I visited a firm that rents greeting machines to restaurants and hotels. It wants a humanoid reception robot and would take 60 a year. Staff shortage is the reason: the robot meets guests at the door, shows the menu and leads them to a table.

The figure is their mascot, a boy with a cap, a belt and big laced shoes. He rolls on a wheeled base, and his legs don't move. The head turns and nods. Two arms with hands wave and point.

What they need:
- Height at most 1,750 mm. Base within 600 x 600 mm. At most 700 mm wide with the arms hanging, for 800 mm doorways.
- At most 60 kg, since two people load it into a van.
- At least 0.4 m/s on hard floors, and up 1:12 door ramps. It must never drive down a stair.
- Eight hours on one charge, at 24 V and 55 W on average.
- Arms that reach at least 500 mm from the shoulder and hold a 200 g menu card straight out.
- Guests lean on it: 40 N at 1,200 mm above the floor, from any side, must not lift a wheel.
- Children will touch it. No finger may get into a joint or be hurt by one.
- A latching stop button on the back that halts all motion.
- Dry rooms, wiped with a damp cloth. Their own staff do the servicing.

Fixed items: their menus run on a 12.6 inch touch monitor, 294 x 192 x 12 mm, with VESA 75 holes. Member cards are ID-1 size.

They will pay about 16,000 dollars each.

We would build it in our own assembly hall with a small machine shop. Our usual suppliers cover castings, mouldings, printed and formed plastics, extrusions, pressings, sheet metal, gears, springs, woodwork, coatings and circuit boards.

# The design

**What the brief comes down to**

Four load cases set the structure:
- A 52 kg robot on a 1:12 ramp needs 52 x 9.81 / 12 = 43 N of thrust.
- A 40 N push at 1,200 mm puts 48 N m on the base.
- An arm held level with its card loads the shoulder with an estimated 6.9 N m and the elbow with 1.9 N m.
- A child's finger may be anywhere.

**Standing firm inside two shoes**

1. *Wheels.* Two driven 150 mm wheels stand on one line at x = ±218, so the robot turns on the spot. Four swivel castors carry toes and heels. The heel castors are smaller (40 mm), so they can swivel at the very edge.
2. *Rigid wheels that can still drop.* Freely sprung wheels would give way under a sideways push, and the castors at 135 to 145 mm would have to hold the robot. That costs a third of the half track. Each motor therefore sits on a swing whose tie bears on a locked M8 screw. Springs only push the wheel down into dips, by up to 14 mm; the foot of a 1:12 ramp needs about 8. At full drop each wheel still presses with 58 N, and 2 x 58 x 0.6 = 70 N of grip exceeds the 43 N.
3. *Weight low down.* The 5 kg battery lies on the 4 mm steel base plate, 45 mm above the floor. The torso frame is aluminium.

**Legs that only carry**

4. Each leg hides a 40 x 40 x 2 steel tube, leaning 3.3° inward. An 80 N push at the shoulders (1,220 mm), enough to topple the robot, puts about 41 N m on each tube at its lead port, or some 20 MPa. The tubes also carry the leads: power up the left, data up the right, and a speaker's lead in each.

**A skin for 60 a year**

5. Injection moulds the size of a chest would not pay at this volume, and the price aim rules them out. Large shells are vacuum-formed ABS, 2.6 mm thick. Small or undercut covers are sintered PA12, which needs no tools. Formers and tongued rails, bonded inside, hold the formed edges in line.

**Arms that wave without tearing their leads**

6. *Five axes per arm:* shoulder pitch and roll, upper-arm twist, elbow and wrist twist. Reach is 257 + 177 + 161 = 595 mm.
7. *Shoulder pitch.* A servo directly on the axis would leave the lead looping outside through 220° of travel. Instead it drives a hollow shaft through 30 and 45 teeth, and the lead runs through the 9 mm bore. The pair also raises 9 N m to 12.8. The neck's yaw uses the same drive.
8. *Ball joints.* Roll, elbow and nod share one saddle, one fork and one size of servo, whose own crossed roller bearing carries the joint. In the arms a shutter turns with the post and closes the slot.
9. *A weak elbow on purpose.* When fully bent, its shells close to about 4 mm. A 9 N m servo would press there with 9 / 0.066 = 136 N. The 12:1 servo gives 2.7 N m, about 41 N (68 N at its peak), and yields to a hand.
10. *Twists.* The lead lies in two loose turns in an acetal cup and winds up like a clock spring.
11. *End stops.* Hardened 4 mm pins stop the limp joints before a lead tears or is pinched. The nod and the wrists have none; a wrist's thumb meets the gauntlet.

| Axis | Needs, N m | Rated, N m |
|---|---|---|
| Wheel, on the ramp | 1.6 | 7 |
| Shoulder pitch | 6.9 | 12.8 |
| Shoulder roll | 6.9 | 9 |
| Upper-arm twist, elbow bent | 1.9 | 2.2 |
| Elbow | 1.9 | 2.7 |
| Nod, 2 kg head at 15° | 0.6 | 2.7 |

Head yaw and wrist twist carry almost no weight off their axes. With the arm straight out at peak torque, the shoulder's 6004 bearings see about 18 N m / 46 mm = 390 N. The overhung gear's tooth force of 660 N adds 660 x 67 / 46 = 960 N on the inner one. They bear 5 kN static.

**Hands with one motor each**

12. A servo per digit would take ten; this takes two. Five cords wind on a stepped drum: radius 6 for the fingers, 2.5 for the thumb, so all close together, and the robot points with its open hand. Each cord ends on a spring in the fingertip, so one blocked digit doesn't stall the rest. With every spring fully pressed the drum needs 9.3 x (4 x 6.25 + 2.75) = 258 N mm. That is just over the 250 rated, so after gripping the controller eases off to 250.

**Seeing and stopping**

13. A lidar looks out between the shoes. Ultrasonic sensors sit at the front and the heels of the base, and eight drop sensors look at the floor 35 mm beyond the shoes. The stop button opens two relays in series; the computer stays on.

**Bought parts**

Motors, servos, bearings, castors, wheels, battery, monitor, computer, sensors, switches and fasteners.

**Making**

- Base and brackets: S235, laser-cut and bent, or sawn; mostly welded, then powder-coated.
- Torso and head plates, arm cheeks: 5052 aluminium, laser-cut. Where gears must mesh, two pin holes and two slots are milled in one set-up.
- Saddles, forks and posts: 6061 angle and square bar, sawn, drilled and partly milled.
- Housings, seats, hubs, plugs: turned 6061.
- Gears and shafts: C45; the teeth are hobbed and hardened.
- Palms, finger links, formers, rails: sintered PA12.

**Assembly and service**

1. Weld bridge, stools and battery stops to the base plate; bolt on the castors.
2. Slide in the wheel drives; set the stop screws on a level floor.
3. Fit battery, deck, service panel, columns and power board, then pan, shoe cover and hatch.
4. Build each arm on its side plate; join the torso frame and bolt it to the columns.
5. Close legs, neck, chest, hips and back; fit the head last.

The hatch between the heels opens the base's fuses. Eight screws at the back open the computer and the shoulder drives.

**Check against the brief**

- Height: met, 1,587 of 1,750 mm.
- Base: met, about 545 x 530 mm of 600 x 600.
- Width: met, about 660 of 700 mm with both arms straight and 9° out.
- Mass: met as drawn, estimated 52 of 60 kg. The brakes and any larger battery have to be added.
- Speed: met, π x 0.15 m at 60 rpm = 0.47 m/s, held to 0.4 for stairs.
- Ramp: thrust is met. The crest is to be tested, since the robot rocks over its drive wheels there.
- Stairs: to be tested. The sensors give 138 mm ahead of the castors. From 0.47 m/s an estimated stop would take 125 and leave only 13, so the controller holds forward speed to 0.4 m/s: 125 x 0.4 / 0.47 = 106. Backing is held to 0.15 m/s.
- Run time: met without the stop's power-off brakes. The 24 Ah battery gives 24 x 24 / 55 = 10.5 h new and 8.4 h aged to 80%, where one of 20 Ah would give only 7.0. Aged, it has 24 x 24 x 0.8 / 8 - 55 = 2.6 W to spare for those brakes while open. What they draw has to be worked out; if it is more, the pack must grow again and needs room.
- Reach: met, 595 mm for the 500 asked. Card at arm's length: to be tested. The arm weights are estimates, and the upper-arm twist has little in hand.
- Push: to be tested. A castor lifts at an estimated 51 N forward and 58 N sideways; the shoes' outline allows no more. Backward and slanting pushes have yet to be worked out. Fore and aft, a robot that held only 30 N would roll away and let a leaning guest fall. The standing drivers therefore hold 45 N on a level floor, over the 40 and under those 51, and a ramp's pull on top: (45 + 43) x 0.075 / 2 = 3.3 N m at each wheel, of 7 rated.
- Fingers: missed at the bent elbow, which closes to 4 mm with up to 68 N. A stop must end its bend while a finger has room; the angle has to be worked out. Missed at the armpit too: the hanging upper arm lies about 8 mm from the chest, and the roll servo can press there with 15 / 0.17 = 88 N. The arm must hang further out or press less; angle and force have to be worked out within the 700 mm width. The arm slots are shut. The gap under the nodding head and the gaps between the robot's own finger links are to be tested.
- Stop button: missed for the arms, and on ramps. The wheels stop on the level, but there are no holding brakes, so a raised arm sinks at about its working speed and a ramp's 43 N move the robot. Wheels, nod and arms down to the elbow need power-off brakes that a hand can free. Those on the wheels must hold on a ramp, yet not tip the rolling robot as they close. Their torque and room have to be worked out.
- Monitor and cards: met. The tray is 295.6 x 193.6 mm inside, with VESA 75 holes, and a 54 mm wide ID-1 card enters a 55 mm slot.
- Damp cloth: to be tested, since the vents, lace slots and sound holes are open.
- Servicing by their own staff: to be tested. Covers come off with screws, but a new battery needs the robot on a stand. Marks alone don't prevent a dangerous swap, so on the power board each circuit's plug has its own pole count or coding and fits no other's socket. Only the left and right leads of one circuit are alike: they carry the same, and the units on them answer by address. These leads are marked.
- Price: not costed. Formed and sintered skins, the shared shoulder and neck drive, and one motor per hand serve it.

Trade-offs I accept:
- Changing the battery means taking off hips and legs and sliding the shoe cover up.
- Shelf and screen leave the depth camera only 30° of view.
- A few sintered edges taper thin and will come out blunt.

**Next, since the model below has neither the elbow's stop nor the power-off brakes**

Both come before its release, as do the armpit's gap, the input capacitor that one chip on the boards still lacks, tolerances for the stack of lengths that clamps the twist bearing, and whatever battery the brakes ask for. Then work out mass, arm loads, run time and price.

design.py (build123d, millimetres) builds the pieces and their assembly, and ends with product, the parts list, where each made piece names the folder of its shop programs. Its other words: bodies: what moves as one, the first standing still; joins: how the copies of a body hold; joints: a tree, each at 0 in the pose drawn; stops: copies that meet at the end of a range; couples: gears, screws, belts and cables; rolls: how it runs on the floor; springs: their two ends; cables: drawn only; order: each copy with the way it comes from, and how far; show: about six seconds of the product at work; along: threaded on before the wire is fixed; yearly: how many are made in a year; spec: the ratings, loads, sizes and flows of such a product; drives: what moves each axis; tools: tool points with their payload. Part 1 of 5:

FILE: design.py
"""Humanoid reception robot: a wheeled base, two rigid legs, a chest screen, a two-axis neck and two five-axis arms with hands."""
import math
from contextlib import contextmanager
from functools import cache

from build123d import *


# ---------------------------------------------------------------- the skin
FORMED = 2.6  # wall of the vacuum-formed shells
PRINTED = 2.4  # wall of the printed covers
DRAFT = 0.04  # of the formed halves, from their seam
SEAM = 0.2  # half of the gap between two shells
GLUE = 0.15  # bond line
MASTIC = 0.6  # elastic bond line on the outside of a formed shell, whose wall varies
PEG = (4.8, 5)  # locates a piece that is bonded so: diameter, hole
TRIM = 0.08  # allowance on the thickness of a formed shell, under a screw

# Left shoe. z, inner x, outer x, toe y, heel y, x of toe and heel, y of the widest place, fullness, taper to the toe
SHOE = [(50, -62, 272, -306, 222, 116, 55, 3, 0.14), (76, -60, 270, -304, 220, 116, 55, 3, 0.14), (105, -54, 266, -298, 214, 117, 55, 3, 0.14),
        (130, -44, 259, -281, 204, 119, 52, 2.9, 0.14), (155, -28, 249, -240, 188, 121, 48, 2.8, 0.13), (180, -6, 238, -180, 168, 124, 43, 2.7, 0.1),
        (205, 17, 228, -126, 148, 127, 36, 2.7, 0.06), (230, 33, 221, -88, 131, 129, 30, 2.6, 0.02), (247, 40, 218, -73, 122, 130, 26, 2.5, 0),
        (254, 46, 213, -66, 116, 130, 26, 2.4, 0), (255, 55, 205, -55, 105, 130, 26, 2.3, 0), (255, 68, 192, -42, 92, 130, 26, 2.2, 0)]
SOLE = 76  # where the shoe cover meets the band
VALLEY = 34  # half width of the blend between the shoes
TONGUE = (56, 3, 165)  # half width, height over the instep, z where it fades out
TONGUE_X = 127

# Leg, along its own axis from the floor. z, half width, depth to the front, depth to the back, fullness
LEG = [(236, 79, 72, 84, 2.1), (400, 82, 89, 70, 2.1), (520, 85, 99, 62, 2.1), (640, 87, 102, 60, 2.1), (776, 88, 104, 60, 2.1)]
LEG_X, LEG_Y, LEG_LEAN = 144, 20, 3.3  # the axis at the floor, and its lean to the middle
LEG_GROOVES = [(466, 494), (590, 622)]  # above and below the knee pad's strap
LEG_PANELS = [(150, 412), (638, 740)]  # sunk panels on both sides of shin and thigh
LEG_PANEL_X, LEG_RELIEF = 0.76, 2.4  # share of the half width at which a panel starts; its depth

# Hips and chest. z, half width, depth to the front, depth to the back, fullness
HIPS = [(755, 194, 102, 106, 3.2), (800, 192, 108, 110, 3.1), (850, 187, 116, 114, 2.9), (915, 181, 128, 112, 2.7), (940, 176, 131, 109, 2.6), (958, 174, 132, 108, 2.6)]
CHEST = [(958.4, 174, 132, 108, 2.6), (1000, 170, 133, 107, 2.6), (1050, 163, 130, 107, 2.7), (1110, 154, 123, 108, 2.8), (1170, 152, 110, 106, 3),
         (1225, 152, 94, 98, 3.2), (1258, 151, 80, 86, 3.2), (1273, 143, 73, 77, 3), (1279, 121, 68, 70, 2.6), (1282, 90, 63, 64, 2.3), (1285, 70, 60, 60.5, 2.1), (1289, 61, 58.5, 58.5, 2), (1297, 57, 57, 57, 2)]
NECK_RIM = 1289  # where chest and back are trimmed
CROTCH = (58, 850, 27, 9)  # depth of the fold at the hem, z where it ends, its width, its root

# Head. z, half width, depth to the front, depth to the back, fullness
HEAD = [(1320, 64.5, 67, 64.5, 2), (1328, 73, 82, 74, 2.05), (1345, 89, 100, 90, 2.15), (1372, 105, 112, 106, 2.25), (1405, 114, 116, 118, 2.3),
        (1445, 118, 116, 124, 2.3), (1480, 117, 115, 121, 2.3), (1510, 108, 106, 111, 2.25)]
NOSE = (1378, 1432, 12, 9)  # z of the tip, z of the root, half width, height
CAP = [(1405, 135, 141, 148, 2.2), (1450, 135, 141, 146, 2.2), (1480, 130, 135, 139, 2.2), (1513, 119, 121, 125, 2.2), (1544, 99, 99, 103, 2.15),
       (1569, 69, 68, 72, 2.1), (1583, 36, 35, 38, 2), (1587, 8, 8, 8, 2)]
CAP_RIM = [(-160, 1488), (-110, 1486), (-55, 1478), (-15, 1466), (25, 1463), (70, 1440), (120, 1420), (170, 1414)]  # y, z
CAP_TRIM = (1472, 17)  # height on the axis and slope of the cap's own edge
BRIM_TOP = [(-160, 1522), (-110, 1520), (-55, 1509), (-15, 1490), (25, 1486), (70, 1465), (120, 1445), (170, 1439)]

# Arm sleeves, from the joint above them. z, x of the middle (inward), half width, half depth, fullness
UPPER_SLEEVE = [(-222, 0, 49, 49, 2), (-214, 0, 54, 54, 2), (-198, 0, 57.5, 56, 2), (-165, 0, 58, 56, 2), (-110, 0, 54, 53, 2), (-60, -3, 49.5, 49, 2), (-12, -6, 49, 48, 2)]
FORE_SLEEVE = [(-243, -3, 43, 45, 2), (-225, -5, 45, 46, 2), (-203, -5, 46, 46, 2), (-175, -2, 44, 45, 2), (-140, -1, 41.5, 44, 2), (-100, -2, 42.5, 45, 2),
               (-55, -4, 46, 47, 2), (-5, -8, 48.5, 49, 2)]
UPPER_RIM, FORE_RIM = (-40, 0.36), (-38, 0.5)  # the slanted tops: z on the axis, fall to the inner side
RING, RING_PROUD = 25, 1.2  # height of the trim rings, and their step
CUFF = (-190, 153)  # crest of the lower ring, and the radius of its wavy edge
GAUNTLET = [(60, -182), (18, -185), (-6, -196), (-20, -209), (-28, -230), (-40, -240), (-60, -241)]  # x, z of the forearm's lower edge
PATCH = (62, 80, -193, 1.8)  # width, height, z, thickness
WRIST_HOLES, WRIST_HOLE_D = [(-24, -181), (-24, -194)], 3  # x, z in the forearm's front and back

KNEE_Z, KNEE_PAD, KNEE_CORNER = 535, (66, 88, 6), 32  # middle; half width, half height, waist
KNEE_PROFILE = [(0, 2.2), (1.5, 5), (4, 6.4), (6.5, 5.8), (9, 5), (11.5, 8), (14, 10), (18, 10.6)]  # in from the edge, height
KNEE_SONAR_Z, HIP_SONAR = 490, (97, 852)
KNEE_PEG = (44, 545)  # x, z
LACE_Y, LACE_PITCH, LACES, LACE = -200, 20, 5, (84, 11, 3.5)  # first lace, pitch, count; length, width, height
LACE_SLOT = (52, 4.5)
TONGUE_RAIL, TONGUE_LIP = (52, 6, 2.5), (-77, 7)  # along the tongue's edges: from its middle, width, height; across its top: y, depth
GRILLE, GRILLE_Y, GRILLE_PITCH, GRILLE_D = (9, 8, 7, 4), -212, 8, 2.5  # sound holes below the laces: how many in each row, from the first row's y forward
GRILLE_SIDES, GRILLE_TOP = ((60, 7), (67, 4)), (-108, 7)  # and round them: columns, from the middle and count; the row above, y and count
TOE_SEAM, SEAM_GROOVE = (52, -198, -290), (1.5, 0.5)  # a line each side of the turret: x, from y, to y; its radius and depth
HATCH, HATCH_Y, HATCH_LEDGE, HATCH_PLAY = (96, 86, 24), 97, 6, 0.4  # between the heels: width, length, corner radius
PAN = [(38, -21), (38.2, -13), (40, -7), (44, -3.9), (50, -2.8), (63, -2.1), (SOLE, -1.4)]  # z, step in from the cover's outline
STRIP = (67.5, 75.5, 2, 32, 70)  # light strip: from z, to z, thickness, x at which it starts between the toes, and ends at the heel
SONAR_Z, SONAR_D, SONAR_PITCH, TOE_SONAR = 57, 16, {"middle": 32, "toe": 36}, (214, -243)
HEEL_SONAR = (80, 217)
# The drop sensors look out through the pan's lower edge at the floor 35 beyond the shoes. Head on, that is 138 before the castors, and a stop from
# 0.4 m/s takes 106; on a slant it is more
DROP_SENSORS = {"toe": (150, -300), "side": (242, -186), "corner": (241, 179), "heel": (99, 217)}  # x, y
DROP_SENSOR, DROP_COLLAR, DROP_AIM = (12, 18), (15, 7), (41.3, 3.2, 45)  # diameter, length; diameter, depth in the pan; z, step in from the band, tilt
TURRET_Y, TURRET_R, TURRET_FLOOR, SLIT, TURRET_TOP = -185, 48, 168, (205, 219), 232
TURRET_SPINE = (40, 66)  # the block behind the turret: width, reach from the axis
MULLION = (5, 0.7)  # down the turret's front and across its slit: width, height of its crease
TURRET_SEAM = (60, 0.7)  # a line down each side: degrees from the front, depth
TURRET_BEAD = (6, 3, 20)  # round its foot: width, height, fillet at the spine

BELT_Z, BELT_T, BELT_GLUE, BELT_TOP = 958, 2, 0.2, (976, 172.6, 132.7, 107.6, 2.6)
BUCKLE_R, BUCKLE_Y, BUCKLE_RING = 48, -134.4, (35, 38)
SLIT_W, SLIT_TOP = 9, 792  # between the trouser legs
SHOULDER_BOSS = (50, 174)  # radius, reach
SCREEN, SCREEN_AT, SCREEN_TILT = (294, 192, 12), (0, -146, 1177), 24  # 12.6 inch touch monitor; middle of its glass
PICTURE, VESA = (271, 169), 75
# The monitor's sockets lie one over the other. Height on its back; width and height of the plug's tongue; width, height and length of its body
SCREEN_PLUGS = {"Supply plug": (8, (5.5, 5.5), (10, 10, 30)), "HDMI plug": (-8, (13.9, 4.5), (20, 11, 40)), "Touch plug": (-23, (8.3, 2.5), (12, 7, 28))}
SCREEN_PORT, SCREEN_WINDOW = (0, -7, 26, 46, 4), (0, 1146, 66, 68, 8)  # for them, in the tray and in the chest: middle, width, height, corner radius
WEDGE, WEDGE_UP, SCREEN_POST = (200, 132), 9, 40
SCREEN_LEGS = [(x, z) for x in (-23, 23) for z in (1122, 1166)]
SENSOR_BOX, SENSOR_Z, SHELF = (124, 56, -140), 1066, (1046, -228, 8)  # width, height, face y; the shelf's z, front y, thickness
SENSOR_PANEL, SENSOR_STUD, SHELF_GUSSET = (92, 38, 1070, 1), (-51, 1059, 6), (5, 10)  # raised: width, height, z, step; x, z, diameter; in from the side, height
SENSOR_WINDOW = (82, 38, 5, 1064)  # in the chest, behind the shelf: width, height, corner radius, z
COLLAR_MIC_Z = 1274
EYE, EYE_D, PUPIL_D = (50, 1411), 41, 17
EYE_SOCKET = (1420, 27, 30, 2)  # z, half width, half height, depth
MOUTH = (1357, 19, 7)  # z, half width, sag
EAR = [(6, 1452), (24, 1457), (38, 1440), (36, 1412), (26, 1388), (12, 1374), (6, 1382), (20, 1402), (27, 1428), (20, 1444)]  # y, z
CAMERA_Z, CAMERA_POD = 1540, (44, 24)
LENS_RING, LENS_DOTS = (19, 1.5), (15, 3, 1)  # on the pod: diameter, height; a hollow each side: from the middle, diameter, depth
ARRAY_Z, ARRAY_D, ARRAY_PCD, SOUND_PORT = 1575, 70, 58, 3  # the microphone array's upper face, under six ports in the cap's crown
MIC_D, MIC_POCKET = 6, (7, 2.5)  # the array's capsules; diameter and depth of their pockets in the holder
VENTS, VENT = [1150 + 12 * k for k in range(5)], (110, 5)  # in the back
STOP_Z = 1050  # stop button on the back

# ---------------------------------------------------------------- the base
X, Y, Z = Vector(1, 0, 0), Vector(0, 1, 0), Vector(0, 0, 1)
PITCH = {2: 0.4, 3: 0.5, 4: 0.7, 5: 0.8, 6: 1, 8: 1.25}
CLEAR = {2: 2.4, 3: 3.4, 4: 4.5, 5: 5.5, 6: 6.6, 8: 9}
COUNTERSINK = 9.4  # for ISO 10642 M4
PIN_SLOT = (0.6, 0.04)  # the slot for the second of two locating pins is so much longer and wider than the pin
BEND_R = {2: 2, 3: 4, 4: 4, 5: 5}  # inside radius by sheet thickness

PLATE_T, PLATE_Z = 4, PAN[0][0] + FORMED  # base plate: thickness, underside
FLOOR = PLATE_Z + PLATE_T
PLATE_OUTLINE = [(30, -246), (85, -277), (156, -277), (206, -222), (238, -100), (248, 35), (238, 135), (216, 172), (188, 191), (114, 196), (50, 194), (24, 186)]
FRONT_CASTOR, REAR_CASTOR = (135, -222), (145, 182)  # the rear ones are smaller, so that they swivel at the very edge of the heels
CASTOR_WHEEL = {"toe": (50, 20, 70, 23), "heel": (40, 15, 60, 18)}  # swivel castors: the wheel's diameter and width, height, trail
CASTOR_PLATE = {"toe": (60, 48, 6), "heel": (47, 35, 4)}  # side, bolts apart, their size
CASTOR_HOLE, HEEL_WINDOW = {"toe": 96, "heel": 64}, (176, 74, 30)  # the pan passes over the heels' wheels: y, length, corner radius
CASTORS = [(end, side * x, y) for end, (x, y) in (("toe", FRONT_CASTOR), ("heel", REAR_CASTOR)) for side in (1, -1)]
STOOL_T, STOOL = 3, {"toe": (106, 64), "heel": (72, 48)}
AXLE_Y, WHEEL_D, WHEEL_W, WHEEL_X = 35, 150, 36, 218
WHEEL_SLOT, GEARBOX_SLOT = (183, 154), (112, 86)  # in the base plate, so that a wheel can drop 14 at the foot of a ramp: inner x, length
PAN_WINDOW = (150, 242, 160)  # from x, to x, length
GEARBOX, GEARBOX_X, GEARBOX_UP, GEARBOX_PCD = 80, 186, 15, 94  # 80 mm gearhead: side, face, middle above the shaft, bolt circle
PIVOT_X, PIVOT_D = 35, 10
SWING_T, SWING_W, SWING_LOW, SWING_HIGH = 4, 90, 50, 132  # cheeks apart outside; the web's edges
SWING_TIE, SWING_STOP, STOP_SCREW_L = (20, 5), (133, 68, 136), 25  # flat bar across the cheeks: width, thickness; where the stop screw bears on it
EAR_Y, EAR_Z, SPRING_X = 68, 56, 166
SPRING = (1.4, 16, 10, 68, 39)  # wire, outside, active coils, free length, fitted length: off its stop a wheel presses with 76 N, and 58 N at full drop
BRIDGE_T, BRIDGE, BRIDGE_Z = 5, (110, 364), 150  # outside width, length; top
BATTERY, BATTERY_Y, BATTERY_PLAY, BATTERY_STOP = (340, 121, 75), -107, 1.5, (120, 4, 15)  # 32 cells 32700, standing in 4 staggered rows of 8
BATTERY_PAD, PAD_SQUEEZED = (15, 100, 3), 2  # foam, free and under the deck
DECK_T, DECK_W, DECK_FOOT, DECK_BOLTS = 3, 110, 22, (188, 40)
DECK_Z = FLOOR + BATTERY[2] + PAD_SQUEEZED + DECK_T
DRIVER, DRIVER_AT = (74, 52, 24), (62, -82)
SPEAKER_AT, SPEAKER_HOLES = (86, -136), 58
RANGER, RANGER_X, RANGER_SOCKETS = (84, 40, 18), 143, 9  # controller for sonars and drop sensors
TURRET_FEET = [(36, -6), (-36, -6), (0, -37)]
LIDAR_SCREWS = [(x, y) for x in (-20, 20) for y in (-20, 20)]
SERVICE_Y, SERVICE_X, SERVICE_Z, SERVICE_T = 197, 30, 64, 2  # the switches' panel, right of the middle
SERVICE_W, SERVICE_FOOT, CHARGING_X = 88, 34, 32
SWITCHES = {"Main switch": 18, "Wheel release": -18}  # x on that panel
ROCKER, ROCKER_CUT, ROCKER_DEPTH, ROCKER_TAB = (32, 25, 2.2), (30.2, 22.2), 17, 9  # rocker switch: rim, cut-out, body, tabs
WELD_NUT = (14, 6.5, 10.5, 0.9)  # DIN 929 M8: across flats, height, pilot hole, pilot's height
WASHER_T = 1.6  # ISO 7089 M8 and DIN 9021 M6
COVER_BLOCKS = {"toe": (214, -135), "heel": (205, 140)}  # screws from below
POWER_BOARD, MOTION_BOARD, BOARD_T, BOARD_EDGE, BOARD_LIFT = (160, 96), (110, 70), 1.6, 5, 8
FUSE_REST = (1, 24)  # a post under the power board, where fuses are pushed in

# ---------------------------------------------------------------- columns and torso frame
COLUMN, COLUMN_WALL = 40, 2
FLANGE, FLANGE_BOLTS, FLANGE_BORE = (88, 68, 6), (66, 46), 28
HIP_Z, HIP_T = 806, 8
COLUMN_Z = (BRIDGE_Z + FLANGE[2], HIP_Z - FLANGE[2])
COLUMN_BUSH, COLUMN_PORT = (25, 22, 28, 0.4), 45  # the cables' snap bush: hole, bore, flange, barb; its height over the foot
LEG_FORMERS, LEG_BOSS = {"shin": 340, "thigh": 690}, 18
FRAME_X, FRAME_T, FRAME_FRONT, FRAME_BACK, FRAME_TOP = 123, 8, -45, 60, 1250  # outer face of the side plates; their edges
FRAME_FEET, FRAME_HEADS = (-35, 68), (-36, 36)
BULKHEAD_T, BULKHEAD_Z, BULKHEAD_SCREWS = 4, (824, 1190), (845, 1050, 1175)
FORMERS = {"hip": 900, "waist": 1000, "chest": 1102}  # ribs bonded into the shells
FORMER_X, FORMER_H, FORMER_PLAY = 100, 14, 0.3
FORMER_DEEP, FORMER_STRUT = {"leg": 12, "front": 13, "back": 9, "yoke": 8}, (44, 50)  # from the wall; y of the struts that lie beside the side plates
# A rail lies inside each edge of a seam: x and z of its tongue's two ends. A leg's run along its axis, since its halves are slid into the shoe
SEAM_RAILS = {"leg": ((70, 246), (70, 776)), "hip": ((186, 790), (168, 957.5)), "chest": ((166, 958.5), (141, 1166)), "yoke": ((130, 1271), (66, 1277))}
RAIL, RAIL_TONGUE = (3, 7.5), (3, 1.6, 3)  # a rail's width inside the tongue, and its depth; the tongue's root, tip and height
RAIL_SEAT = (22, 10.5)  # the fork on a rail that takes a former's end: height, depth from the seam
YOKE_Z, YOKE_SCREW, YOKE_WEB, YOKE_GRIP = {-1: 1254, 1: 1265}, (98, 1265), 4, 8  # the ribs' heights, front and back; x and z
COMPUTER, COMPUTER_Z, COMPUTER_SOCKETS = (150, 104, 28), 1046, 12
CONVERTER, CONVERTER_X, TORSO_RANGER_X = (60, 58, 22), 60, -40
CONVERTER_Z, MOTION_Z = 858, 946
SCREEN_LEAD_Z, SONAR_LEAD, ARM_LEAD_X = 1144, (88, 946), 32  # holes in the bulkhead
SNAP_BUSH, SCREEN_BUSH = (20, 17.5, 23, 0.4), (30, 26, 33, 0.4)  # hole, bore, flange, barb; the larger one passes an HDMI plug
SOCKET_STRIP = 14  # width of the row of sockets on a boxed unit
POWER_SOCKETS = {"left driver": (22, -48), "right driver": (-22, -48), "left wheel bus": (38, -48), "right wheel bus": (-38, -48), "left sensors": (54, -48),
                 "right sensors": (-54, -48), "battery": (-36, 48), "switch": (56, 48), "charger": (-56, 48), "left strip": (80, 33), "right strip": (-80, 33),
                 "servos": (80, 16), "logic converter": (80, -8), "data": (-80, -8), "release": (36, 48), "pilot": (-80, 20)}  # side entry, at the board's edge; no circuit's plug fits another's socket
MOTION_SOCKETS = {"left arm": (-34, 27), "torso": (-12, 27), "right arm": (10, 27), "supply": (34, 24), "computer": (42, -16), "data": (24, -29), "stop": (-34, -29),
                  "sonars": (50, 4)}  # top entry

# ---------------------------------------------------------------- joints
SHOULDER_X, SHOULDER_Z, NECK_Z = 203, 1220, 1338
UPPER_ARM, TO_WRIST = 257, 177
POSE_PITCH, POSE_ROLL, POSE_ELBOW, POSE_YAW = {"left": 0, "right": 4}, 9, {"left": 4, "right": 0}, 18

# Big bus servo, a round geared joint unit, in the frame of its joint: the axis is y, the horn looks to -y, the sockets to +z
SERVO_D, SERVO_FRONT, SERVO_BACK, SERVO_PCD = 56, 24, 28, 24
HORN_D, HORN_FACE = 35, 25
SERVO_PIN, SERVO_PINS = (4, 4), (-10, 10)  # two locating pins stand out of the horn, and two out of the back: diameter, height; z
SERVO_SOCKET = (9, 24)  # x each side, y
# Small bus servo, from the face of the hub that it turns
SMALL_W, SMALL_H, SMALL_NOSE, SMALL_TAIL, SMALL_HORN_D, SMALL_PCD, SMALL_HOLES = 25, 36, 11, 35, 20, 13, (6.5, 47)
SMALL_HORN_T = 5
MOUNT = 64  # from a ball's centre to the flange that carries it
MOUNT_BOLTS = [(x, y) for x in (-7, 7) for y in (-13.5, 13.5)]
DOWEL, MOUNT_DOWELS, POST_DOWELS = (3, 10), [(-13.5, 0), (13.5, 0)], [(-8, -8), (8, 8)]  # ISO 2338, pressed into one piece for half its length
MOUNT_DOWEL_HOLE = DOWEL[0] + 0.03  # in shaft and hub, reamed over size so that the dowels of saddle and wrist plug slip in
ANGLE_T, SADDLE, FORK, FORK_BASE = 6, (60, 100, 34), (60, 50, 28), 35  # cut from angle bar: foot, leg, width
SADDLE_BORE, COVER_SCREW = 12, (9, 41)  # x each side, z
POST, POST_END, POST_BOLT, POST_CROSS = 25, 74, 7, (56, 68)
CHEEK_T, CHEEK_TOP, CHEEK_W, CHEEK_BOLT, STUD_Z, STUD_L = 3, 50, 36, (27.5, 12), -91, 20
CHEEK_DOWELS = list(zip((7.5, -7.5), POST_CROSS))  # y, and depth under the joint: they take the arm's bending, 470 N each at the shoulder's peak torque
SEAT_R, SEAT_Z, SEAT_SCREW_Z = 34, (3, 24), 18
CUFF_PEG, CUFF_LUG = (22, 38.5, -200), (14, 3, 6)  # x, y of the lug's inner face, z; the lug's width, thickness and reach under the peg
CUFF_PEG_SIZE, CUFF_PRONG, CUFF_BARB = (8.2, 6, 12.2), (1.4, 1.2, 8.5), 0.9  # width, height, length; a prong's thickness, gap and length
THIN, THIN_Z = (40, 51, 5), 5  # slim crossed roller bearing, which takes the tilt of all that hangs below it
HUB_CABLE, LID_CABLE, SEAT_LID = (7, 15), (6, 18.5), 1.5  # holes, off the axis; the lid over the lead's coil
GROMMET = (4, 9, 1.5)  # in that lid: bore, diameter and thickness of its flanges
COIL_SLACK = 2.5  # the lead's turns lie so much wider on the side away from those holes
BALL_R, BALL_NECK, BALL_SLOT = 52, (45, 47), 31
SHUTTER_R, SHUTTER_W, SHUTTER_ARC = (46, 48.6), 36, (-126, 116)  # fills the ball's slot at every bend; degrees from the post
COLLAR_R, COLLAR_NECK, COLLAR_TOP = 61, (52.3, 55), 5  # so long that the nodding head stays 14 clear of the torso, which leaves room for a finger

# Shoulder and neck drive, along its axis from the flange's face
MAIN, MAIN_Z = (20, 42, 12), (-22, -68)  # bearings 6004
DRIVE_PLATE, HOUSING_R, HOUSING_FLANGE, HOUSING_END, HOUSING_PCD = -16, 25, 34, -73, 59
MODULE, GEAR_TEETH, PINION_TEETH, GEAR_W, BACKLASH = 1.5, 45, 30, 12, 0.15
GEAR_APART = MODULE * (GEAR_TEETH + PINION_TEETH) / 2
GEAR_TOP = DRIVE_PLATE - FRAME_T - SERVO_BACK - HORN_FACE
HOUSING_DOWEL = (4, 16)  # ISO 2338; two of them and the servo's pins fix the gears' centres
SHAFT_END, SHAFT_BORE, KEY = -93, 9, (6, 10, 3.5, 2.8)  # DIN 6885 key: side, length, depth in the shaft, in the hub
HEAD_PLATE, HEAD_T, HEAD_LUGS = (134, 166), 4, (52, 72)
CAP_SCREWS, CAP_REST = [(40, 1478), (88, 1505)], (1514, 1526)  # x and z at the back; heights of the rest behind the brim

# End stops of shoulder pitch, head yaw and upper-arm twist, so that a limp joint can't be turned on until its lead tears. A hardened pin in the
# saddle's foot meets a pin in the housing's flange, or the end of a groove under the twist seat
PITCH_RANGE, YAW_RANGE, TWIST_RANGE, OVERRUN = (-40, 180), (-45, 45), (-60, 135), 5  # the controller's; no stop stands nearer to them than the overrun
STOP_PIN, STOP_PCD, STOP_OFFSET = (4, 12), 58, 28  # ISO 8734; the saddle has a hole so many degrees each side of its middle, for a left and a right arm
STOP_PIN_HOLE = STOP_PIN[0] - 0.02  # reamed under size for a press fit
SADDLE_PIN_OUT, HOUSING_PIN_OUT, STOP_GROOVE = 5, 5.5, (4.5, 2.5)  # the pins pass over the housing's screws and under the cover's tab; width, depth
YAW_STOPS = (YAW_RANGE[0] - OVERRUN, YAW_RANGE[1] + OVERRUN)
PITCH_STOPS = (YAW_STOPS[0], PITCH_RANGE[1] + OVERRUN)  # the rear one is in one of the neck's holes; between the two the servo's encoder makes less than a turn
TWIST_STOPS = (2 * STOP_OFFSET - TWIST_RANGE[1] - OVERRUN, TWIST_RANGE[1] + OVERRUN)  # one groove serves both arms

# End stop of shoulder roll and elbow just past straight, before the end of the covers' slot can close on the lead. A lug on the fork's foot meets
# the same hardened pin in the saddle's leg
PAST_STRAIGHT, LEG_PIN_R, SADDLE_TIP_R = 3, 31, 35  # degrees; from the joint's axis to the pin, and to the leg's round end
LUG_GAP = 1  # from the lug to the saddle's leg, and from the pin's end to the fork's foot

# Hand, from the face of the wrist hub. x is the palm's side. z, x of the middle, half thickness, half width, fullness
PALM = [(-63, 0, 11.5, 41, 4), (-56, 1, 16, 41, 3.6), (-44, 2, 20.5, 39, 3), (-28, 2, 24, 35, 2.5), (-12, 1, 26, 30, 2.15), (-0.5, 0, 25, 27, 2)]
PLUG_D, PLUG_L, PLUG_SCREW_Z = 40, 20, -14
PALM_ROOM = ((-13, 30), 24, (-57, -24))  # x, half width, z
GRIP_AT, GRIP_EARS, DRUM_LIFT = (7, -5, -38), 28, 0.5
DRUM_RIMS, DRUM_H = (9.5, 5.2), 8.4  # radii of the lower flanges and of the top one
DRUM_GROOVES = {"finger": (6, 1, 3.5), "thumb": (2.5, 6, 7.4)}  # radius, from, to: they wind the 27.3 and the 12 of cord that close each
TIP_POCKET, TIP_BUTTON = (4.3, 6, 13.4), (5.6, 1.2, 4.1, 2.2)  # x, diameter, depth; diameter and height of the flange, and of the spigot
TIP_SPRING = (0.5, 5.5, 5, 13.5, 11)  # wire, outside, active coils, free length, fitted length: 2.5 N at rest, 9.3 N when the buttons meet
CORD_D, ELASTIC_D, CORD_BORE, KNOT_HOLE, KNOT_Z = 0.5, 1.5, 2.4, 1.5, -17
GRIP_CONVERTER, GRIP_CONVERTER_AT = (17, 4, 11), (-4, -35)  # on the palm's side wall: x, z
FINGERS, KNUCKLE_Z = {"middle": 10.25, "ring": -10.25, "index": 30.75, "little": -30.75}, -73  # y toward the thumb
THUMB, THUMB_SPREAD = (13, 49, -55), 48
LINK, LINK_T, LINK_W, TONGUE_W, TONGUE_R, PIN_D, CORD_X = 29, 17, 19, 7, 4.5, 3, 5.7
LONG_TIP, SHORT_TIP = 30, 25
CURL, THUMB_CURL, GRIP_TURN = 70, 50, 250


# ---------------------------------------------------------------- lofted skins
def ease(t):
    """0 below 0, 1 above 1, and a smooth step between."""
    t = min(max(t, 0), 1)
    return t * t * (3 - 2 * t)


def even(rows, count):
    """Rows at even steps, on curves that pass through the given ones and never overshoot them."""
    steps = [math.hypot(b[0] - a[0], max(abs(v - u) for u, v in zip(a[1:4], b[1:4]))) for a, b in zip(rows, rows[1:])]
    rates = [[(v - u) / h for u, v in zip(a, b)] for a, b, h in zip(rows, rows[1:], steps)]
    slopes = [rates[0], *([2 * p * q / (p + q) if p * q > 0 else 0 for p, q in zip(a, b)] for a, b in zip(rates, rates[1:])), rates[-1]]
    out = []
    for i in range(count):
        s, k = i * sum(steps) / (count - 1), 0
        while k < len(steps) - 1 and s > steps[k]:
            s, k = s - steps[k], k + 1
        t, h = s / steps[k], steps[k]
        out.append([(1 + 2 * t) * (1 - t) ** 2 * a + t * (1 - t) ** 2 * h * p + t * t * (3 - 2 * t) * b + t * t * (t - 1) * h * q
                    for a, b, p, q in zip(rows[k], rows[k + 1], slopes[k], slopes[k + 1])])
    return out


def oval(angle, fullness):
    """A point of the unit section: fullness 2 is a circle, 3 a cushion."""
    c, s = math.cos(angle), math.sin(angle)
    r = (abs(c) ** fullness + abs(s) ** fullness) ** (-1 / fullness)
    return r * c, r * s


def half_net(rows, side, count, across, draft=DRAFT, middle=1.0):
    """Sections of the front (side -1) or back (1) half of a shell. middle under 1 crowds the points at the centre line."""
    net = []
    for z, wide, front, back, fullness in even(rows, count):
        deep = front if side < 0 else back
        spots = [oval(math.pi / 2 * (1 + side * (middle * t + (1 - middle) * t ** 3)), fullness) for t in (2 * k / (across - 1) - 1 for k in range(across))]
        net.append([Vector(u * (wide - draft * deep * v), side * deep * v, z) for u, v in spots])
    return net


def normals(net, closed=False):
    """The outward normal at each point of a net."""
    def step(line, k, loop):
        if loop or 0 < k < len(line) - 1:
            return line[(k + 1) % len(line)] - line[k - 1]
        return line[1] * 4 - line[0] * 3 - line[2] if k == 0 else line[-1] * 3 - line[-2] * 4 + line[-3]
    columns = list(zip(*net))
    return [[step(row, k, closed).cross(step(columns[k], i, False)).normalized() for k in range(len(row))] for i, row in enumerate(net)]


def grown(net, by, closed=False):
    """The net moved outward by a distance, or by a function of the point. Its level ends and its seam stay in their planes."""
    out = []
    for i, (row, ways) in enumerate(zip(net, normals(net, closed))):
        out.append([])
        for k, (p, n) in enumerate(zip(row, ways)):
            end = i in (0, len(net) - 1)
            if end and abs(ways[0].Z) > 0.96:  # a flat crown
                way = Vector(0, 0, math.copysign(1, n.Z))
            else:
                way = Vector(n.X, 0 if not closed and k in (0, len(row) - 1) else n.Y, 0 if end else n.Z)
                way /= way.dot(n)
            out[-1].append(p + way * (by(p) if callable(by) else by))
    return out


def curve(points, closed=False):
    return Edge.make_spline(points, periodic=closed, parameters=list(range(len(points) + closed)))


def half_wall(net, outer, inner):
    """The wall between two offsets of a half net."""
    return Solid.make_loft([Wire([curve(a), Edge.make_line(a[-1], b[-1]), curve(b[::-1]), Edge.make_line(b[0], a[0])])
                            for a, b in zip(grown(net, outer), grown(net, inner))])


def half_body(net, by=0.0):
    """All that lies inside a half net, up to its seam."""
    return Solid.make_loft([Wire([curve(row), Edge.make_line(row[-1], row[0])]) for row in grown(net, by)])


def round_body(net, by=0.0):
    """All that lies inside a closed net."""
    return Solid.make_loft([Wire([curve(row, True)]) for row in grown(net, by, True)])


def between(outer, inner, shut=None):
    """The wall between two closed nets. shut: 0 or -1 closes that end with a flat floor."""
    skins = [Shell.make_loft([Wire([curve(row, True)]) for row in net]).faces()[0] for net in (outer, inner)]
    faces = list(skins)
    for end in (0, -1):
        rims = [min(skin.edges().filter_by(lambda e: e.is_closed), key=lambda e: (e @ 0 - net[end][0]).length) for skin, net in zip(skins, (outer, inner))]
        faces += [Face(Wire([rim])) for rim in rims] if end == shut else [Face.make_surface_from_curves(*rims)]
    wall = Solid(Shell(faces)).fix()
    return wall if wall.volume > 0 else -wall


def round_wall(net, outer, inner, shut=None):
    """The wall between two offsets of a closed net."""
    return between(grown(net, outer, True), grown(net, inner, True), shut)


def level(net, z):
    """The section of a net at height z."""
    def cut(column):
        a, b = next((a, b) for a, b in zip(column, column[1:]) if b.Z >= z)
        return a + (b - a) * ((z - a.Z) / (b.Z - a.Z))
    return [cut(column) for column in zip(*net)]


def depth_at(net, x, z):
    """The point of a half net at x and z."""
    row = level(net, z)
    k = next(k for k in range(len(row) - 1) if (row[k].X - x) * (row[k + 1].X - x) <= 0)
    near = [(p.X, p.Y) for p in row[max(k - 1, 0):k + 3]]
    return Vector(x, sum(v * math.prod((x - w) / (u - w) for w, _ in near if w != u) for u, v in near), z)


def spot(net, x, z, by=0.0):
    """The plane that touches a half net at x and z, moved out by a distance; its z points out of the skin."""
    here, across = depth_at(net, x, z), depth_at(net, x + 2, z) - depth_at(net, x - 2, z)
    way = across.cross(depth_at(net, x, z + 2) - depth_at(net, x, z - 2)).normalized()
    way *= math.copysign(1, way.Y * here.Y)
    return Plane(here + way * by, x_dir=across, z_dir=way)


def slab(x=(-999, 999), y=(-999, 1999), z=(-999, 1999)):
    return Solid.make_box(x[1] - x[0], y[1] - y[0], z[1] - z[0], Plane((x[0], y[0], z[0])))


@cache
def shoe_net():
    """The left shoe, with its tongue. It levels out toward the middle, where it is cut and meets the right one."""
    net, count = [], 96
    for z, inner, outer, toe, heel, x, y, fullness, taper in even(SHOE, 36):
        spots = [oval(math.pi + 2 * math.pi * k / count, fullness) for k in range(count)]
        net.append([Vector(x + u * (outer - x if u > 0 else x - inner) * (1 - taper * min(v, 0) ** 2), y + v * (heel - y if v > 0 else y - toe), z) for u, v in spots])
    wide, high, low = TONGUE
    net = grown(net, lambda p: high * ease((wide + 7 - abs(p.X - TONGUE_X)) / 14) * ease((p.Z - low) / 25) * ease((253 - p.Z) / 8) * (p.Y < 0), True)

    def blended(p, n):
        way, t = Vector(0, n.Y, n.Z), p.X / VALLEY
        slope = 1.6 * math.tanh(-n.X / max(way.length, 0.05) / 1.6)
        return p + way * (slope * VALLEY / 2 * math.exp(-2 * t - 1.6 * t * t) * ease(t + 1.5) / max(way.length, 0.3))
    return [[blended(p, n) for p, n in zip(row, ways)] for row, ways in zip(net, normals(net, True))]


@cache
def shoe_skin():
    return Shell.make_loft([Wire([curve(row, True)]) for row in shoe_net()]).faces()[0]


@cache
def shoe_spot(x, y):
    """The plane that touches the shoes over x and y; its z points out of the skin."""
    here, way = max(shoe_skin().find_intersection_points(Axis((abs(x), y, 0), Z)), key=lambda hit: hit[0].Z)
    side = (x > 0) - (x < 0)
    return Plane((x, y, here.Z), z_dir=Vector(side * way.X, way.Y, way.Z) * math.copysign(1, way.Z))


@cache
def leg_net(side, plain=False):
    def sunk(p):
        wide = LEG[0][1] + (LEG[-1][1] - LEG[0][1]) * (p.Z - LEG[0][0]) / (LEG[-1][0] - LEG[0][0])
        grooves = [ease((p.Z - low + 4) / 9) * ease((high + 4 - p.Z) / 9) for low, high in LEG_GROOVES]
        round_in = 1.5 * (LEG_PANEL_X * wide - abs(p.X))  # measured round the leg
        panels = [ease((24 - math.hypot(max(round_in + 20, 0), max(low + 20 - p.Z, p.Z - high + 20, 0))) / 9) for low, high in LEG_PANELS]
        return -LEG_RELIEF * max(*grooves, *panels)
    return half_net(LEG, side, 28, 45, middle=1.25) if plain else grown(half_net(LEG, side, 109, 45, middle=1.25), sunk)


@cache
def hip_net(side):
    deep, top, wide, root = CROTCH
    fold = lambda p: deep * ease((top - p.Z) / (top - HIPS[0][0] - 20)) * math.exp((root - math.hypot(p.X, root)) / wide)
    return [[p - Vector(0, side * fold(p) * min(abs(p.Y) / 60, 1), 0) for p in row] for row in half_net(HIPS, side, 22, 55, middle=0.4)]


@cache
def chest_net(side):
    return half_net(CHEST, side, 56, 37)


@cache
def head_net(side):
    tip, root, wide, high = NOSE

    def relief(p):
        """The nose, and the hollows of the eyes."""
        z, across, up, deep = EYE_SOCKET
        along = ease((p.Z - tip + 13) / 13) * ease((root + 12 - p.Z) / (root + 12 - tip))
        socket = ease(2.5 * (1.2 - math.hypot((abs(p.X) - EYE[0]) / across, (p.Z - z) / up)))
        return high * along * math.exp(-abs(p.X / (wide * (0.6 + 0.4 * along))) ** 2.4) - deep * socket
    net = half_net(HEAD, side, 44, 45, 0, 0.45) if side < 0 else half_net(HEAD, side, 22, 21, 0)
    return grown(net, relief) if side < 0 else net


@cache
def cap_net():
    spots = lambda fullness: [oval(math.pi / 2 + 2 * math.pi * k / 28, fullness) for k in range(28)]
    return [[Vector(u * wide, v * (back if v > 0 else front), z) for u, v in spots(n)] for z, wide, front, back, n in even(CAP, 26)]


def sleeve_net(rows):
    spots = lambda fullness: [oval(2 * math.pi * k / 20 + 0.2, fullness) for k in range(20)]
    return [[Vector(x + u * wide, v * deep, z) for u, v in spots(n)] for z, x, wide, deep, n in even(rows, 24)]


@cache
def sole_line():
    """The outline of both shoes where they meet the band, anticlockwise from the notch between the toes."""
    ring = level(shoe_net(), SOLE)
    half = [p for p in ring if p.X > 9]
    notch = lambda a, b: Vector(0, a.Y + (b.Y - a.Y) * a.X / (a.X - b.X), SOLE)
    first, last = ring.index(half[0]), ring.index(half[-1])
    half = [notch(ring[first], ring[first - 1]), *half, notch(ring[last], ring[last + 1])]
    line = Edge.make_spline(half + [Vector(-p.X, p.Y, p.Z) for p in half[-2:0:-1]], periodic=True)
    return [line @ (k / 96) for k in range(96)]


def sole_at(step, z):
    """That outline at height z, moved out by a step."""
    line = sole_line()
    return [Vector(p.X, p.Y, z) + (line[(k + 1) % len(line)] - line[k - 1]).cross(Z).normalized() * step for k, p in enumerate(line)]


@cache
def pan_net():
    return [sole_at(step, z) for z, step in even(PAN, 14)]


def band_spot(x, y, along=0.0):
    """The plane that touches the band nearest to x and y, or some way further along it."""
    line = curve(level(pan_net(), SONAR_Z), True)
    t = min(range(1600), key=lambda k: (line @ (k / 1600) - Vector(x, y, SONAR_Z)).length) / 1600 + along / line.length
    return Plane(line @ (t % 1), x_dir=line % (t % 1), z_dir=(line % (t % 1)).cross(Z))


@cache
def band_sonars():
    pairs = [("middle", 0, TURRET_Y), *(("toe", x, y) for x, y in both([TOE_SONAR]))]
    return [band_spot(x, y, side * SONAR_PITCH[name] / 2) for name, x, y in pairs for side in (-1, 1)]


@cache
def heel_sonars():
    return [band_spot(x, y) for x, y in both([HEEL_SONAR])]


@cache
def drop_places(side):
    """On the pan's lower edge, pointing up and into the base."""
    z, inward, tilt = DROP_AIM
    return [band_spot(side * x, y).location * Pos(0, z - SONAR_Z, -inward) * Rot(-90 - tilt, 0, 0) for x, y in DROP_SENSORS.values()]


@cache
def belt_net(side):
    return half_net([HIPS[-2], HIPS[-1], BELT_TOP], side, 5, 37)


# ---------------------------------------------------------------- features that many pieces share
def at(point, way=Z, across=None):
    """A place whose z points along way."""
    return Location(Plane(Vector(point), x_dir=across, z_dir=way))


def sink(d, depth, *places):
    """Holes from each place down its -z."""
    with Locations(*places):
        Cylinder(d / 2, depth, align=(Align.CENTER, Align.CENTER, Align.MAX), mode=Mode.SUBTRACT)


def boss(d, height, *places):
    """Round bosses from each place up its z."""
    with Locations(*places):
        Cylinder(d / 2, height, align=(Align.CENTER, Align.CENTER, Align.MIN))


def drilled(table):
    """Holes from rows of (kind, diameter, depth, places). kind: "drill", "sunk" (countersunk), "ream", "dowel" (reamed, blind), "tap" (through),
    "blind" (tapped, the drill going 3 pitches on) or "slot" (for a pin of that diameter, along the place's x)."""
    for kind, d, depth, places in table:
        sink(d, depth, *places)
        if kind == "slot":
            with BuildSketch(*places) as slots:
                SlotOverall(d + PIN_SLOT[0], d + PIN_SLOT[1])
            extrude(slots.sketch, -depth, mode=Mode.SUBTRACT)
        if kind == "blind":
            sink(d - PITCH[d], depth + 3 * PITCH[d], *places)
        if kind == "sunk":
            with Locations(*places):
                Cone(d / 2, COUNTERSINK / 2, (COUNTERSINK - d) / 2, align=(Align.CENTER, Align.CENTER, Align.MAX), mode=Mode.SUBTRACT)


def pin_holes(d, depth, places):
    """Rows for two locating pins: a reamed hole for the first, and for the second a slot that points at it and takes up the error in their distance."""
    hole, slot = places
    return [("ream", d, depth, [hole]), ("slot", d, depth, [at(slot.position, Plane(slot).z_dir, slot.position - hole.position)])]


def circle_of(pcd, count, first=45):
    return [(pcd / 2 * math.cos(a), pcd / 2 * math.sin(a)) for a in (math.radians(first + 360 * k / count) for k in range(count))]


def corners(wide, long):
    return [(x * wide / 2, y * long / 2) for x in (-1, 1) for y in (-1, 1)]


def pierce(d, points):
    """Round holes in the sketch at hand."""
    with Locations(*points):
        Circle(d / 2, mode=Mode.SUBTRACT)


def turned(profile, holes=()):
    """A turned piece from its half section, as (radius, z), and its table of holes."""
    with BuildPart() as piece:
        with BuildSketch(Plane.XZ):
            Polygon(*profile, align=None)
        revolve(axis=Axis.Z)
        drilled(holes)
    return piece.part


def tube(bore, outside, length, edge=0.0):
    """The half section of a plain ring, with a lead-in on its outer edges."""
    r, R = bore / 2, outside / 2
    return [(r, 0), (R - edge, 0), (R, edge), (R, length - edge), (R - edge, length), (r, length)] if edge else [(r, 0), (R, 0), (R, length), (r, length)]


def k_factor(t):
    return 0.38 if BEND_R[t] <= t else 0.43


def allowance(t):
    """The length of sheet in a square bend."""
    return math.pi / 2 * (BEND_R[t] + k_factor(t) * t)


def deduction(t):
    """What a square bend takes off the sum of its outside sizes."""
    return 2 * (BEND_R[t] + t) - allowance(t)


def folded(flat, t, bends=(), holes=()):
    """A sheet piece from its flat. bends: (x of the bend line, 1 up or -1 down), square and along y, outward from x = 0."""
    r, half = BEND_R.get(t), allowance(t) / 2 if bends else 0
    blank = extrude(flat, t, mode=Mode.PRIVATE)
    with BuildPart() as piece:
        add(blank & slab((max([x + half for x, _ in bends if x < 0], default=-999), min([x - half for x, _ in bends if x > 0], default=999))))
        for side in (-1, 1):
            lines, place = [(x, up) for x, up in bends if x * side > 0], Location()
            for k, (x, up) in enumerate(lines):
                start, end = x - side * half, x + side * half
                hinge = Axis((start, 0, t + r if up > 0 else -r), (0, -side * up, 0))
                for face in (blank & slab(sorted((start, end)))).faces().filter_by(Axis.X).group_by(Axis.X)[0 if side > 0 else -1]:
                    add(place * Solid.revolve(face, 90, hinge))
                place *= Pos(hinge.position) * Rot(0, -side * up * 90, 0) * Pos(-hinge.position) * Pos(start - end, 0, 0)
                add(place * (blank & slab(sorted((end, lines[k + 1][0] - side * half if k + 1 < len(lines) else side * 999)))))
        drilled(holes)
    return piece.part


def gear_outline(teeth):
    """Involute spur teeth, 20 degrees, with a tooth on +x."""
    pitch = MODULE * teeth / 2
    base, tip, root = pitch * math.cos(math.radians(20)), pitch + MODULE, pitch - 1.25 * MODULE
    involute = lambda r: math.sqrt(max((r / base) ** 2 - 1, 0)) - math.acos(min(base / r, 1))
    half = lambda r: math.pi / 2 / teeth - BACKLASH / 2 / pitch + involute(pitch) - involute(r)
    polar = lambda r, a: (r * math.cos(a), r * math.sin(a))
    radii, foot = [root + 0.3 + (tip - root - 0.3) * k / 5 for k in range(6)], half(root) + 0.2 / root
    with BuildSketch() as outline:
        with BuildLine():
            for a in (2 * math.pi * k / teeth for k in range(teeth)):
                for side in (-1, 1):
                    Spline(*(polar(r, a + side * half(r)) for r in radii))
                    Line(polar(radii[0], a + side * half(radii[0])), polar(root, a + side * foot))
                ThreePointArc(polar(tip, a - half(tip)), polar(tip, a), polar(tip, a + half(tip)))
                ThreePointArc(polar(root, a + foot), polar(root, a + math.pi / teeth), polar(root, a + 2 * math.pi / teeth - foot))
        make_face()
    return outline.sketch


def leg_x(z):
    """Where the left leg's axis is at height z."""
    return LEG_X - z * math.tan(math.radians(LEG_LEAN))

# ---------------------------------------------------------------- base: chassis
def both(points):
    return [(side * x, y) for x, y in points for side in (1, -1)]


def unit_screws(size, x, y):
    """The two ears of a boxed unit."""
    return [(x + u * (size[0] / 2 + 5), y) for u in (-1, 1)]


DECK_SCREWS = both([(DECK_BOLTS[0], BATTERY_Y + v * DECK_BOLTS[1]) for v in (-1, 1)])
SPRING_BOLTS = both([(SPRING_X, AXLE_Y + v * EAR_Y) for v in (-1, 1)])
SERVICE_SCREWS = [(u * (SERVICE_W / 2 - 8) - SERVICE_X, SERVICE_Y - SERVICE_FOOT + 10) for u in (-1, 1)]
PAN_SCREWS = both([(30, -215), (30, 120)])
BASE_PLATE_HOLES = [("tap", 4, PLATE_T, [at((x, y, PLATE_T)) for x, y in DECK_SCREWS + SERVICE_SCREWS + PAN_SCREWS])]


def base_plate_flat():
    with BuildSketch() as flat:
        Polygon(*PLATE_OUTLINE, *((-x, y) for x, y in PLATE_OUTLINE[::-1]), align=None)
        for inner, long in (WHEEL_SLOT, GEARBOX_SLOT):  # open to the edge, so that the drives slide in
            with Locations(*both([(inner + 100, AXLE_Y)])):
                Rectangle(200, long, mode=Mode.SUBTRACT)
        with Locations(*both([(REAR_CASTOR[0], REAR_CASTOR[1] + CASTOR_HOLE["heel"] / 2)])):
            SlotOverall(2 * CASTOR_HOLE["heel"], CASTOR_HOLE["heel"], rotation=90, mode=Mode.SUBTRACT)
        fillet([v for v in flat.vertices() if abs(v.Y - REAR_CASTOR[1]) > 0.1], 4)
        pierce(CASTOR_HOLE["toe"], both([FRONT_CASTOR]))
        pierce(CLEAR[4], both(COVER_BLOCKS.values()))
        pierce(CLEAR[6], SPRING_BOLTS)
    return flat.sketch


def make_base_plate():
    return folded(base_plate_flat(), PLATE_T, holes=BASE_PLATE_HOLES)


def channel_bends(wide, t, up=1):
    """The two bend lines of a U of that outside width."""
    return [(side * (wide - deduction(t)) / 2, up) for side in (-1, 1)]


def bridge_hole(x, y):
    """A point of the bridge's top in its own frame; it is bent legs up, and used legs down."""
    return y - AXLE_Y, x


BRIDGE_BENDS = channel_bends(BRIDGE[0], BRIDGE_T)
COLUMN_BOLTS = both([(leg_x(COLUMN_Z[0]) + x, LEG_Y + y) for x, y in corners(*FLANGE_BOLTS)])
STOP_SCREWS = both([SWING_STOP[:2]])
POWER_POSTS = [(x, AXLE_Y + y) for x, y in (*corners(*(v - 2 * BOARD_EDGE for v in POWER_BOARD)), FUSE_REST)]
BRIDGE_HOLES = [(kind, d, BRIDGE_T, [at((*bridge_hole(*p), 0), -Z) for p in points]) for kind, d, points in (
    ("drill", WELD_NUT[2], COLUMN_BOLTS + STOP_SCREWS), ("tap", 3, POWER_POSTS))] + [
    ("ream", PIVOT_D, BRIDGE[0], [at((BRIDGE[0] / 2, side * PIVOT_X, BRIDGE_Z - WHEEL_D / 2), X) for side in (-1, 1)])]


def bridge_flat():
    with BuildSketch() as flat:
        Rectangle(BRIDGE[0] + 2 * (BRIDGE_Z - FLOOR - deduction(BRIDGE_T)), BRIDGE[1])
        with Locations(*((u * (BRIDGE[0] / 2 + 44 - deduction(BRIDGE_T)), y) for u in (-1, 1) for y in (-112, 0, 112))):  # for the motors' leads and air
            RectangleRounded(36, 76, 10, mode=Mode.SUBTRACT)
    return flat.sketch


def make_bridge():
    return folded(bridge_flat(), BRIDGE_T, BRIDGE_BENDS, BRIDGE_HOLES)


STOOL_BENDS = {end: channel_bends(wide, STOOL_T) for end, (wide, _) in STOOL.items()}


def castor_stool_flat(end):
    (wide, long), (_, apart, bolt) = STOOL[end], CASTOR_PLATE[end]
    with BuildSketch() as flat:
        Rectangle(wide + 2 * (CASTOR_WHEEL[end][2] + STOOL_T - FLOOR - deduction(STOOL_T)), long)
        pierce(CLEAR[bolt], corners(apart, apart))
    return flat.sketch


def make_castor_stool():
    return folded(castor_stool_flat("toe"), STOOL_T, STOOL_BENDS["toe"])


def make_heel_stool():
    return folded(castor_stool_flat("heel"), STOOL_T, STOOL_BENDS["heel"])


# The swing's web in its own frame: x up from the axle, y fore and aft, z inward from its outer face
WEB_BENDS = [(EAR_Z - WHEEL_D / 2 + deduction(SWING_T) / 2, 1)]
GEARBOX_BOLTS = [(GEARBOX_UP + u, v) for u, v in circle_of(GEARBOX_PCD, 4)]


def swing_web_flat():
    root, low, high = WEB_BENDS[0][0], SWING_LOW - WHEEL_D / 2, SWING_HIGH - WHEEL_D / 2
    spring = root + deduction(SWING_T) / 2 - (GEARBOX_X + SWING_T - SPRING_X)
    with BuildSketch() as flat:
        with Locations(((low + high) / 2, 0)):
            RectangleRounded(high - low, SWING_W + 8, 4)
        with Locations((root + 23, 0)):
            RectangleRounded(26, 2 * EAR_Y + 22, 4)
        with Locations(*((spring + 22, v * EAR_Y) for v in (-1, 1))):  # ears for the springs
            RectangleRounded(66, 22, 4)
        with Locations(*((spring, v * EAR_Y) for v in (-1, 1))):
            SlotOverall(15, 11, mode=Mode.SUBTRACT)
        pierce(34.5, [(0, 0)])  # gearhead's pilot
        pierce(CLEAR[5], GEARBOX_BOLTS)
    return flat.sketch


def make_swing_web():
    with BuildPart() as web:
        ears = slab(y=(EAR_Y - 11.5, 99)) + slab(y=(-99, 11.5 - EAR_Y))
        add(folded(swing_web_flat(), SWING_T, WEB_BENDS) & ears)
        add(folded(swing_web_flat(), SWING_T) - ears)
    return web.part


BUSH = (PIVOT_D, 14, 18, 4.5)  # bore, seat, flange, its thickness
SWING_CHEEK_HOLES = [("ream", BUSH[1], SWING_T, [at((0, 0, SWING_T))])]


def swing_cheek_flat():
    reach, half = GEARBOX_X - PIVOT_X, SWING_TIE[0] / 2
    x, z = SWING_STOP[0] - PIVOT_X, SWING_STOP[2] - SWING_TIE[1] - WHEEL_D / 2  # the tie's seat
    with BuildSketch() as flat:
        Polygon((-14, -14), (reach, -18), (reach, 50), (x + half + 6, 50), (x + half, z), (x - half, z), (-14, 14), align=None)
        fillet([v for v in flat.vertices() if v.X < 0], 12)
        with Locations((reach - 50, 16)):
            SlotOverall(64, 34, mode=Mode.SUBTRACT)
    return flat.sketch


def make_swing_cheek():
    return folded(swing_cheek_flat(), SWING_T, holes=SWING_CHEEK_HOLES)


def make_swing_tie():
    with BuildPart() as tie:
        Box(SWING_W, *SWING_TIE)
    return tie.part


PIVOT_BUSH = [(BUSH[0] / 2, 0), (BUSH[1] / 2 - 0.4, 0), (BUSH[1] / 2 + 0.03, 0.5), (BUSH[1] / 2 + 0.03, SWING_T), (BUSH[2] / 2, SWING_T), (BUSH[2] / 2, SWING_T + BUSH[3]), (BUSH[0] / 2, SWING_T + BUSH[3])]
CLIP = (8, 16, 1)  # E-clip DIN 6799: groove, outside, thickness
PIN_R, PIN_L = PIVOT_D / 2 - 0.05, BRIDGE[0] + 0.8
PIVOT_PIN = [(0, -3), (7, -3), (7, 0), (PIN_R, 0), (PIN_R, PIN_L), (CLIP[0] / 2, PIN_L), (CLIP[0] / 2, PIN_L + 1.05), (PIN_R, PIN_L + 1.05), (PIN_R, PIN_L + 3), (PIN_R - 0.8, PIN_L + 3.8), (0, PIN_L + 3.8)]


def make_pivot_bush():
    return turned(PIVOT_BUSH)


def make_pivot_pin():
    return turned(PIVOT_PIN)


def coil_spring(size):
    wire, outside, _, _, fitted = size
    return turned(tube(outside - 2 * wire, outside, fitted))


def make_wheel_spring():
    return coil_spring(SPRING)


GUIDE, GUIDE_L = (7, 10), EAR_Z + SWING_T + SPRING[4] - FLOOR


def make_spring_guide():
    return turned(tube(*GUIDE, GUIDE_L))


def make_battery_stop():
    with BuildPart() as stop:
        Box(*BATTERY_STOP)
    return stop.part


DECK_WIDE = BATTERY[0] + 2 * (BATTERY_PLAY + DECK_T)
DECK_LEG = DECK_Z - FLOOR
DECK_BENDS = [(side * x, up) for side in (-1, 1) for x, up in (((DECK_WIDE - deduction(DECK_T)) / 2, -1), (DECK_WIDE / 2 + DECK_LEG - 1.5 * deduction(DECK_T), 1))]
DRIVER_SCREWS = both(unit_screws(DRIVER, *DRIVER_AT))
SPEAKER_SCREWS = both([(SPEAKER_AT[0] + u * SPEAKER_HOLES / 2, SPEAKER_AT[1]) for u in (-1, 1)])
RANGER_SCREWS = both([(RANGER_X, BATTERY_Y + v) for v, _ in unit_screws(RANGER, 0, 0)])
DECK_HOLES = [("tap", 3, DECK_T, [at((x, y - BATTERY_Y, DECK_T)) for x, y in DRIVER_SCREWS + SPEAKER_SCREWS + RANGER_SCREWS])]


def battery_deck_flat():
    developed = lambda x: math.copysign(abs(x) + DECK_LEG + DECK_T - 2 * deduction(DECK_T), x)
    turret = TURRET_Y - BATTERY_Y
    with BuildSketch() as flat:
        RectangleRounded(2 * developed(DECK_WIDE / 2 + DECK_FOOT), DECK_W, 5)
        with Locations((0, turret + 20)):  # carries the lidar's turret
            SlotOverall(40 + 2 * (TURRET_R - 4), 2 * (TURRET_R - 4), rotation=90)
        pierce(CLEAR[4], [(developed(x), y - BATTERY_Y) for x, y in DECK_SCREWS])
        pierce(CLEAR[3], [(x, y + turret) for x, y in TURRET_FEET])
    return flat.sketch


def make_battery_deck():
    return folded(battery_deck_flat(), DECK_T, DECK_BENDS, DECK_HOLES)


SERVICE_BENDS = [(SERVICE_FOOT - deduction(SERVICE_T) / 2, 1)]


def service_panel_flat():
    """x runs along the foot to the rear, and on up the face."""
    up = SERVICE_FOOT + SERVICE_Z - FLOOR - deduction(SERVICE_T)
    with BuildSketch() as flat:
        RectangleRounded(up + 17, SERVICE_W, 4, align=(Align.MIN, Align.CENTER))
        pierce(CLEAR[4], [(y - SERVICE_Y + SERVICE_FOOT, x + SERVICE_X) for x, y in SERVICE_SCREWS])
        with Locations(*((up, -x) for x in SWITCHES.values())):
            Rectangle(ROCKER_CUT[1], ROCKER_CUT[0] + 0.2, mode=Mode.SUBTRACT)
    return flat.sketch


def make_service_panel():
    return folded(service_panel_flat(), SERVICE_T, SERVICE_BENDS)


def board_outline(size):
    with BuildPart() as board:
        with BuildSketch():
            RectangleRounded(*size, 3)
            pierce(3.2, corners(*(v - 2 * BOARD_EDGE for v in size)))
        extrude(amount=BOARD_T)
    return board.part


def make_power_board():
    return board_outline(POWER_BOARD)


def make_motion_board():
    return board_outline(MOTION_BOARD)


# ---------------------------------------------------------------- base: covers
def leg_place(side):
    return Pos(side * LEG_X, LEG_Y, 0) * Rot(0, -side * LEG_LEAN, 0)


def lace_slots():
    return both([(TONGUE_X, LACE_Y + LACE_PITCH * (k + 0.5)) for k in range(LACES - 1)])


def shoe_windows():
    """For the legs, the turret and its spine, seen from above: x, y, width, length, corner radius."""
    top, (_, wide, front, back, _) = SHOE[-1][0], LEG[0]
    legs = [(side * leg_x(top - 4), LEG_Y + (back - front - 2) / 2, 2 * wide + 5, front + back + 6, wide - 4) for side in (-1, 1)]
    return legs, (0, TURRET_Y, *[2 * TURRET_R + 2] * 2, TURRET_R + 1), (0, TURRET_Y + TURRET_SPINE[1] / 2, TURRET_SPINE[0] + 2, TURRET_SPINE[1] + 2, 7)


def windows(rows):
    with BuildSketch() as openings:
        for x, y, wide, long, r in rows:
            with Locations((x, y)):
                Circle(r) if wide == long == 2 * r else RectangleRounded(wide, long, r)
    return openings.sketch


def hatch_window(by=0.0):
    wide, long, r = HATCH
    return 0, HATCH_Y, wide + 2 * by, long + 2 * by, r + by


def shoe_openings():
    legs, *turret = shoe_windows()
    with BuildSketch() as openings:
        add(windows([*legs, *turret, hatch_window()]))
        with Locations(*lace_slots()):
            SlotOverall(*LACE_SLOT)
    return openings.sketch


def grille_holes(sides=(1, -1)):
    points = [(TONGUE_X + GRILLE_PITCH * (k - (count - 1) / 2), GRILLE_Y - GRILLE_PITCH * row) for row, count in enumerate(GRILLE) for k in range(count)]
    middle = LACE_Y + LACE_PITCH * (LACES - 2) / 2
    points += [(TONGUE_X + u * out, middle + GRILLE_PITCH * (k - (count - 1) / 2)) for out, count in GRILLE_SIDES for u in (-1, 1) for k in range(count)]
    points += [(TONGUE_X + GRILLE_PITCH * (k - (GRILLE_TOP[1] - 1) / 2), GRILLE_TOP[0]) for k in range(GRILLE_TOP[1])]
    return [("drill", GRILLE_D, 7, [shoe_spot(side * x, y).offset(1).location for side in sides for x, y in points])]
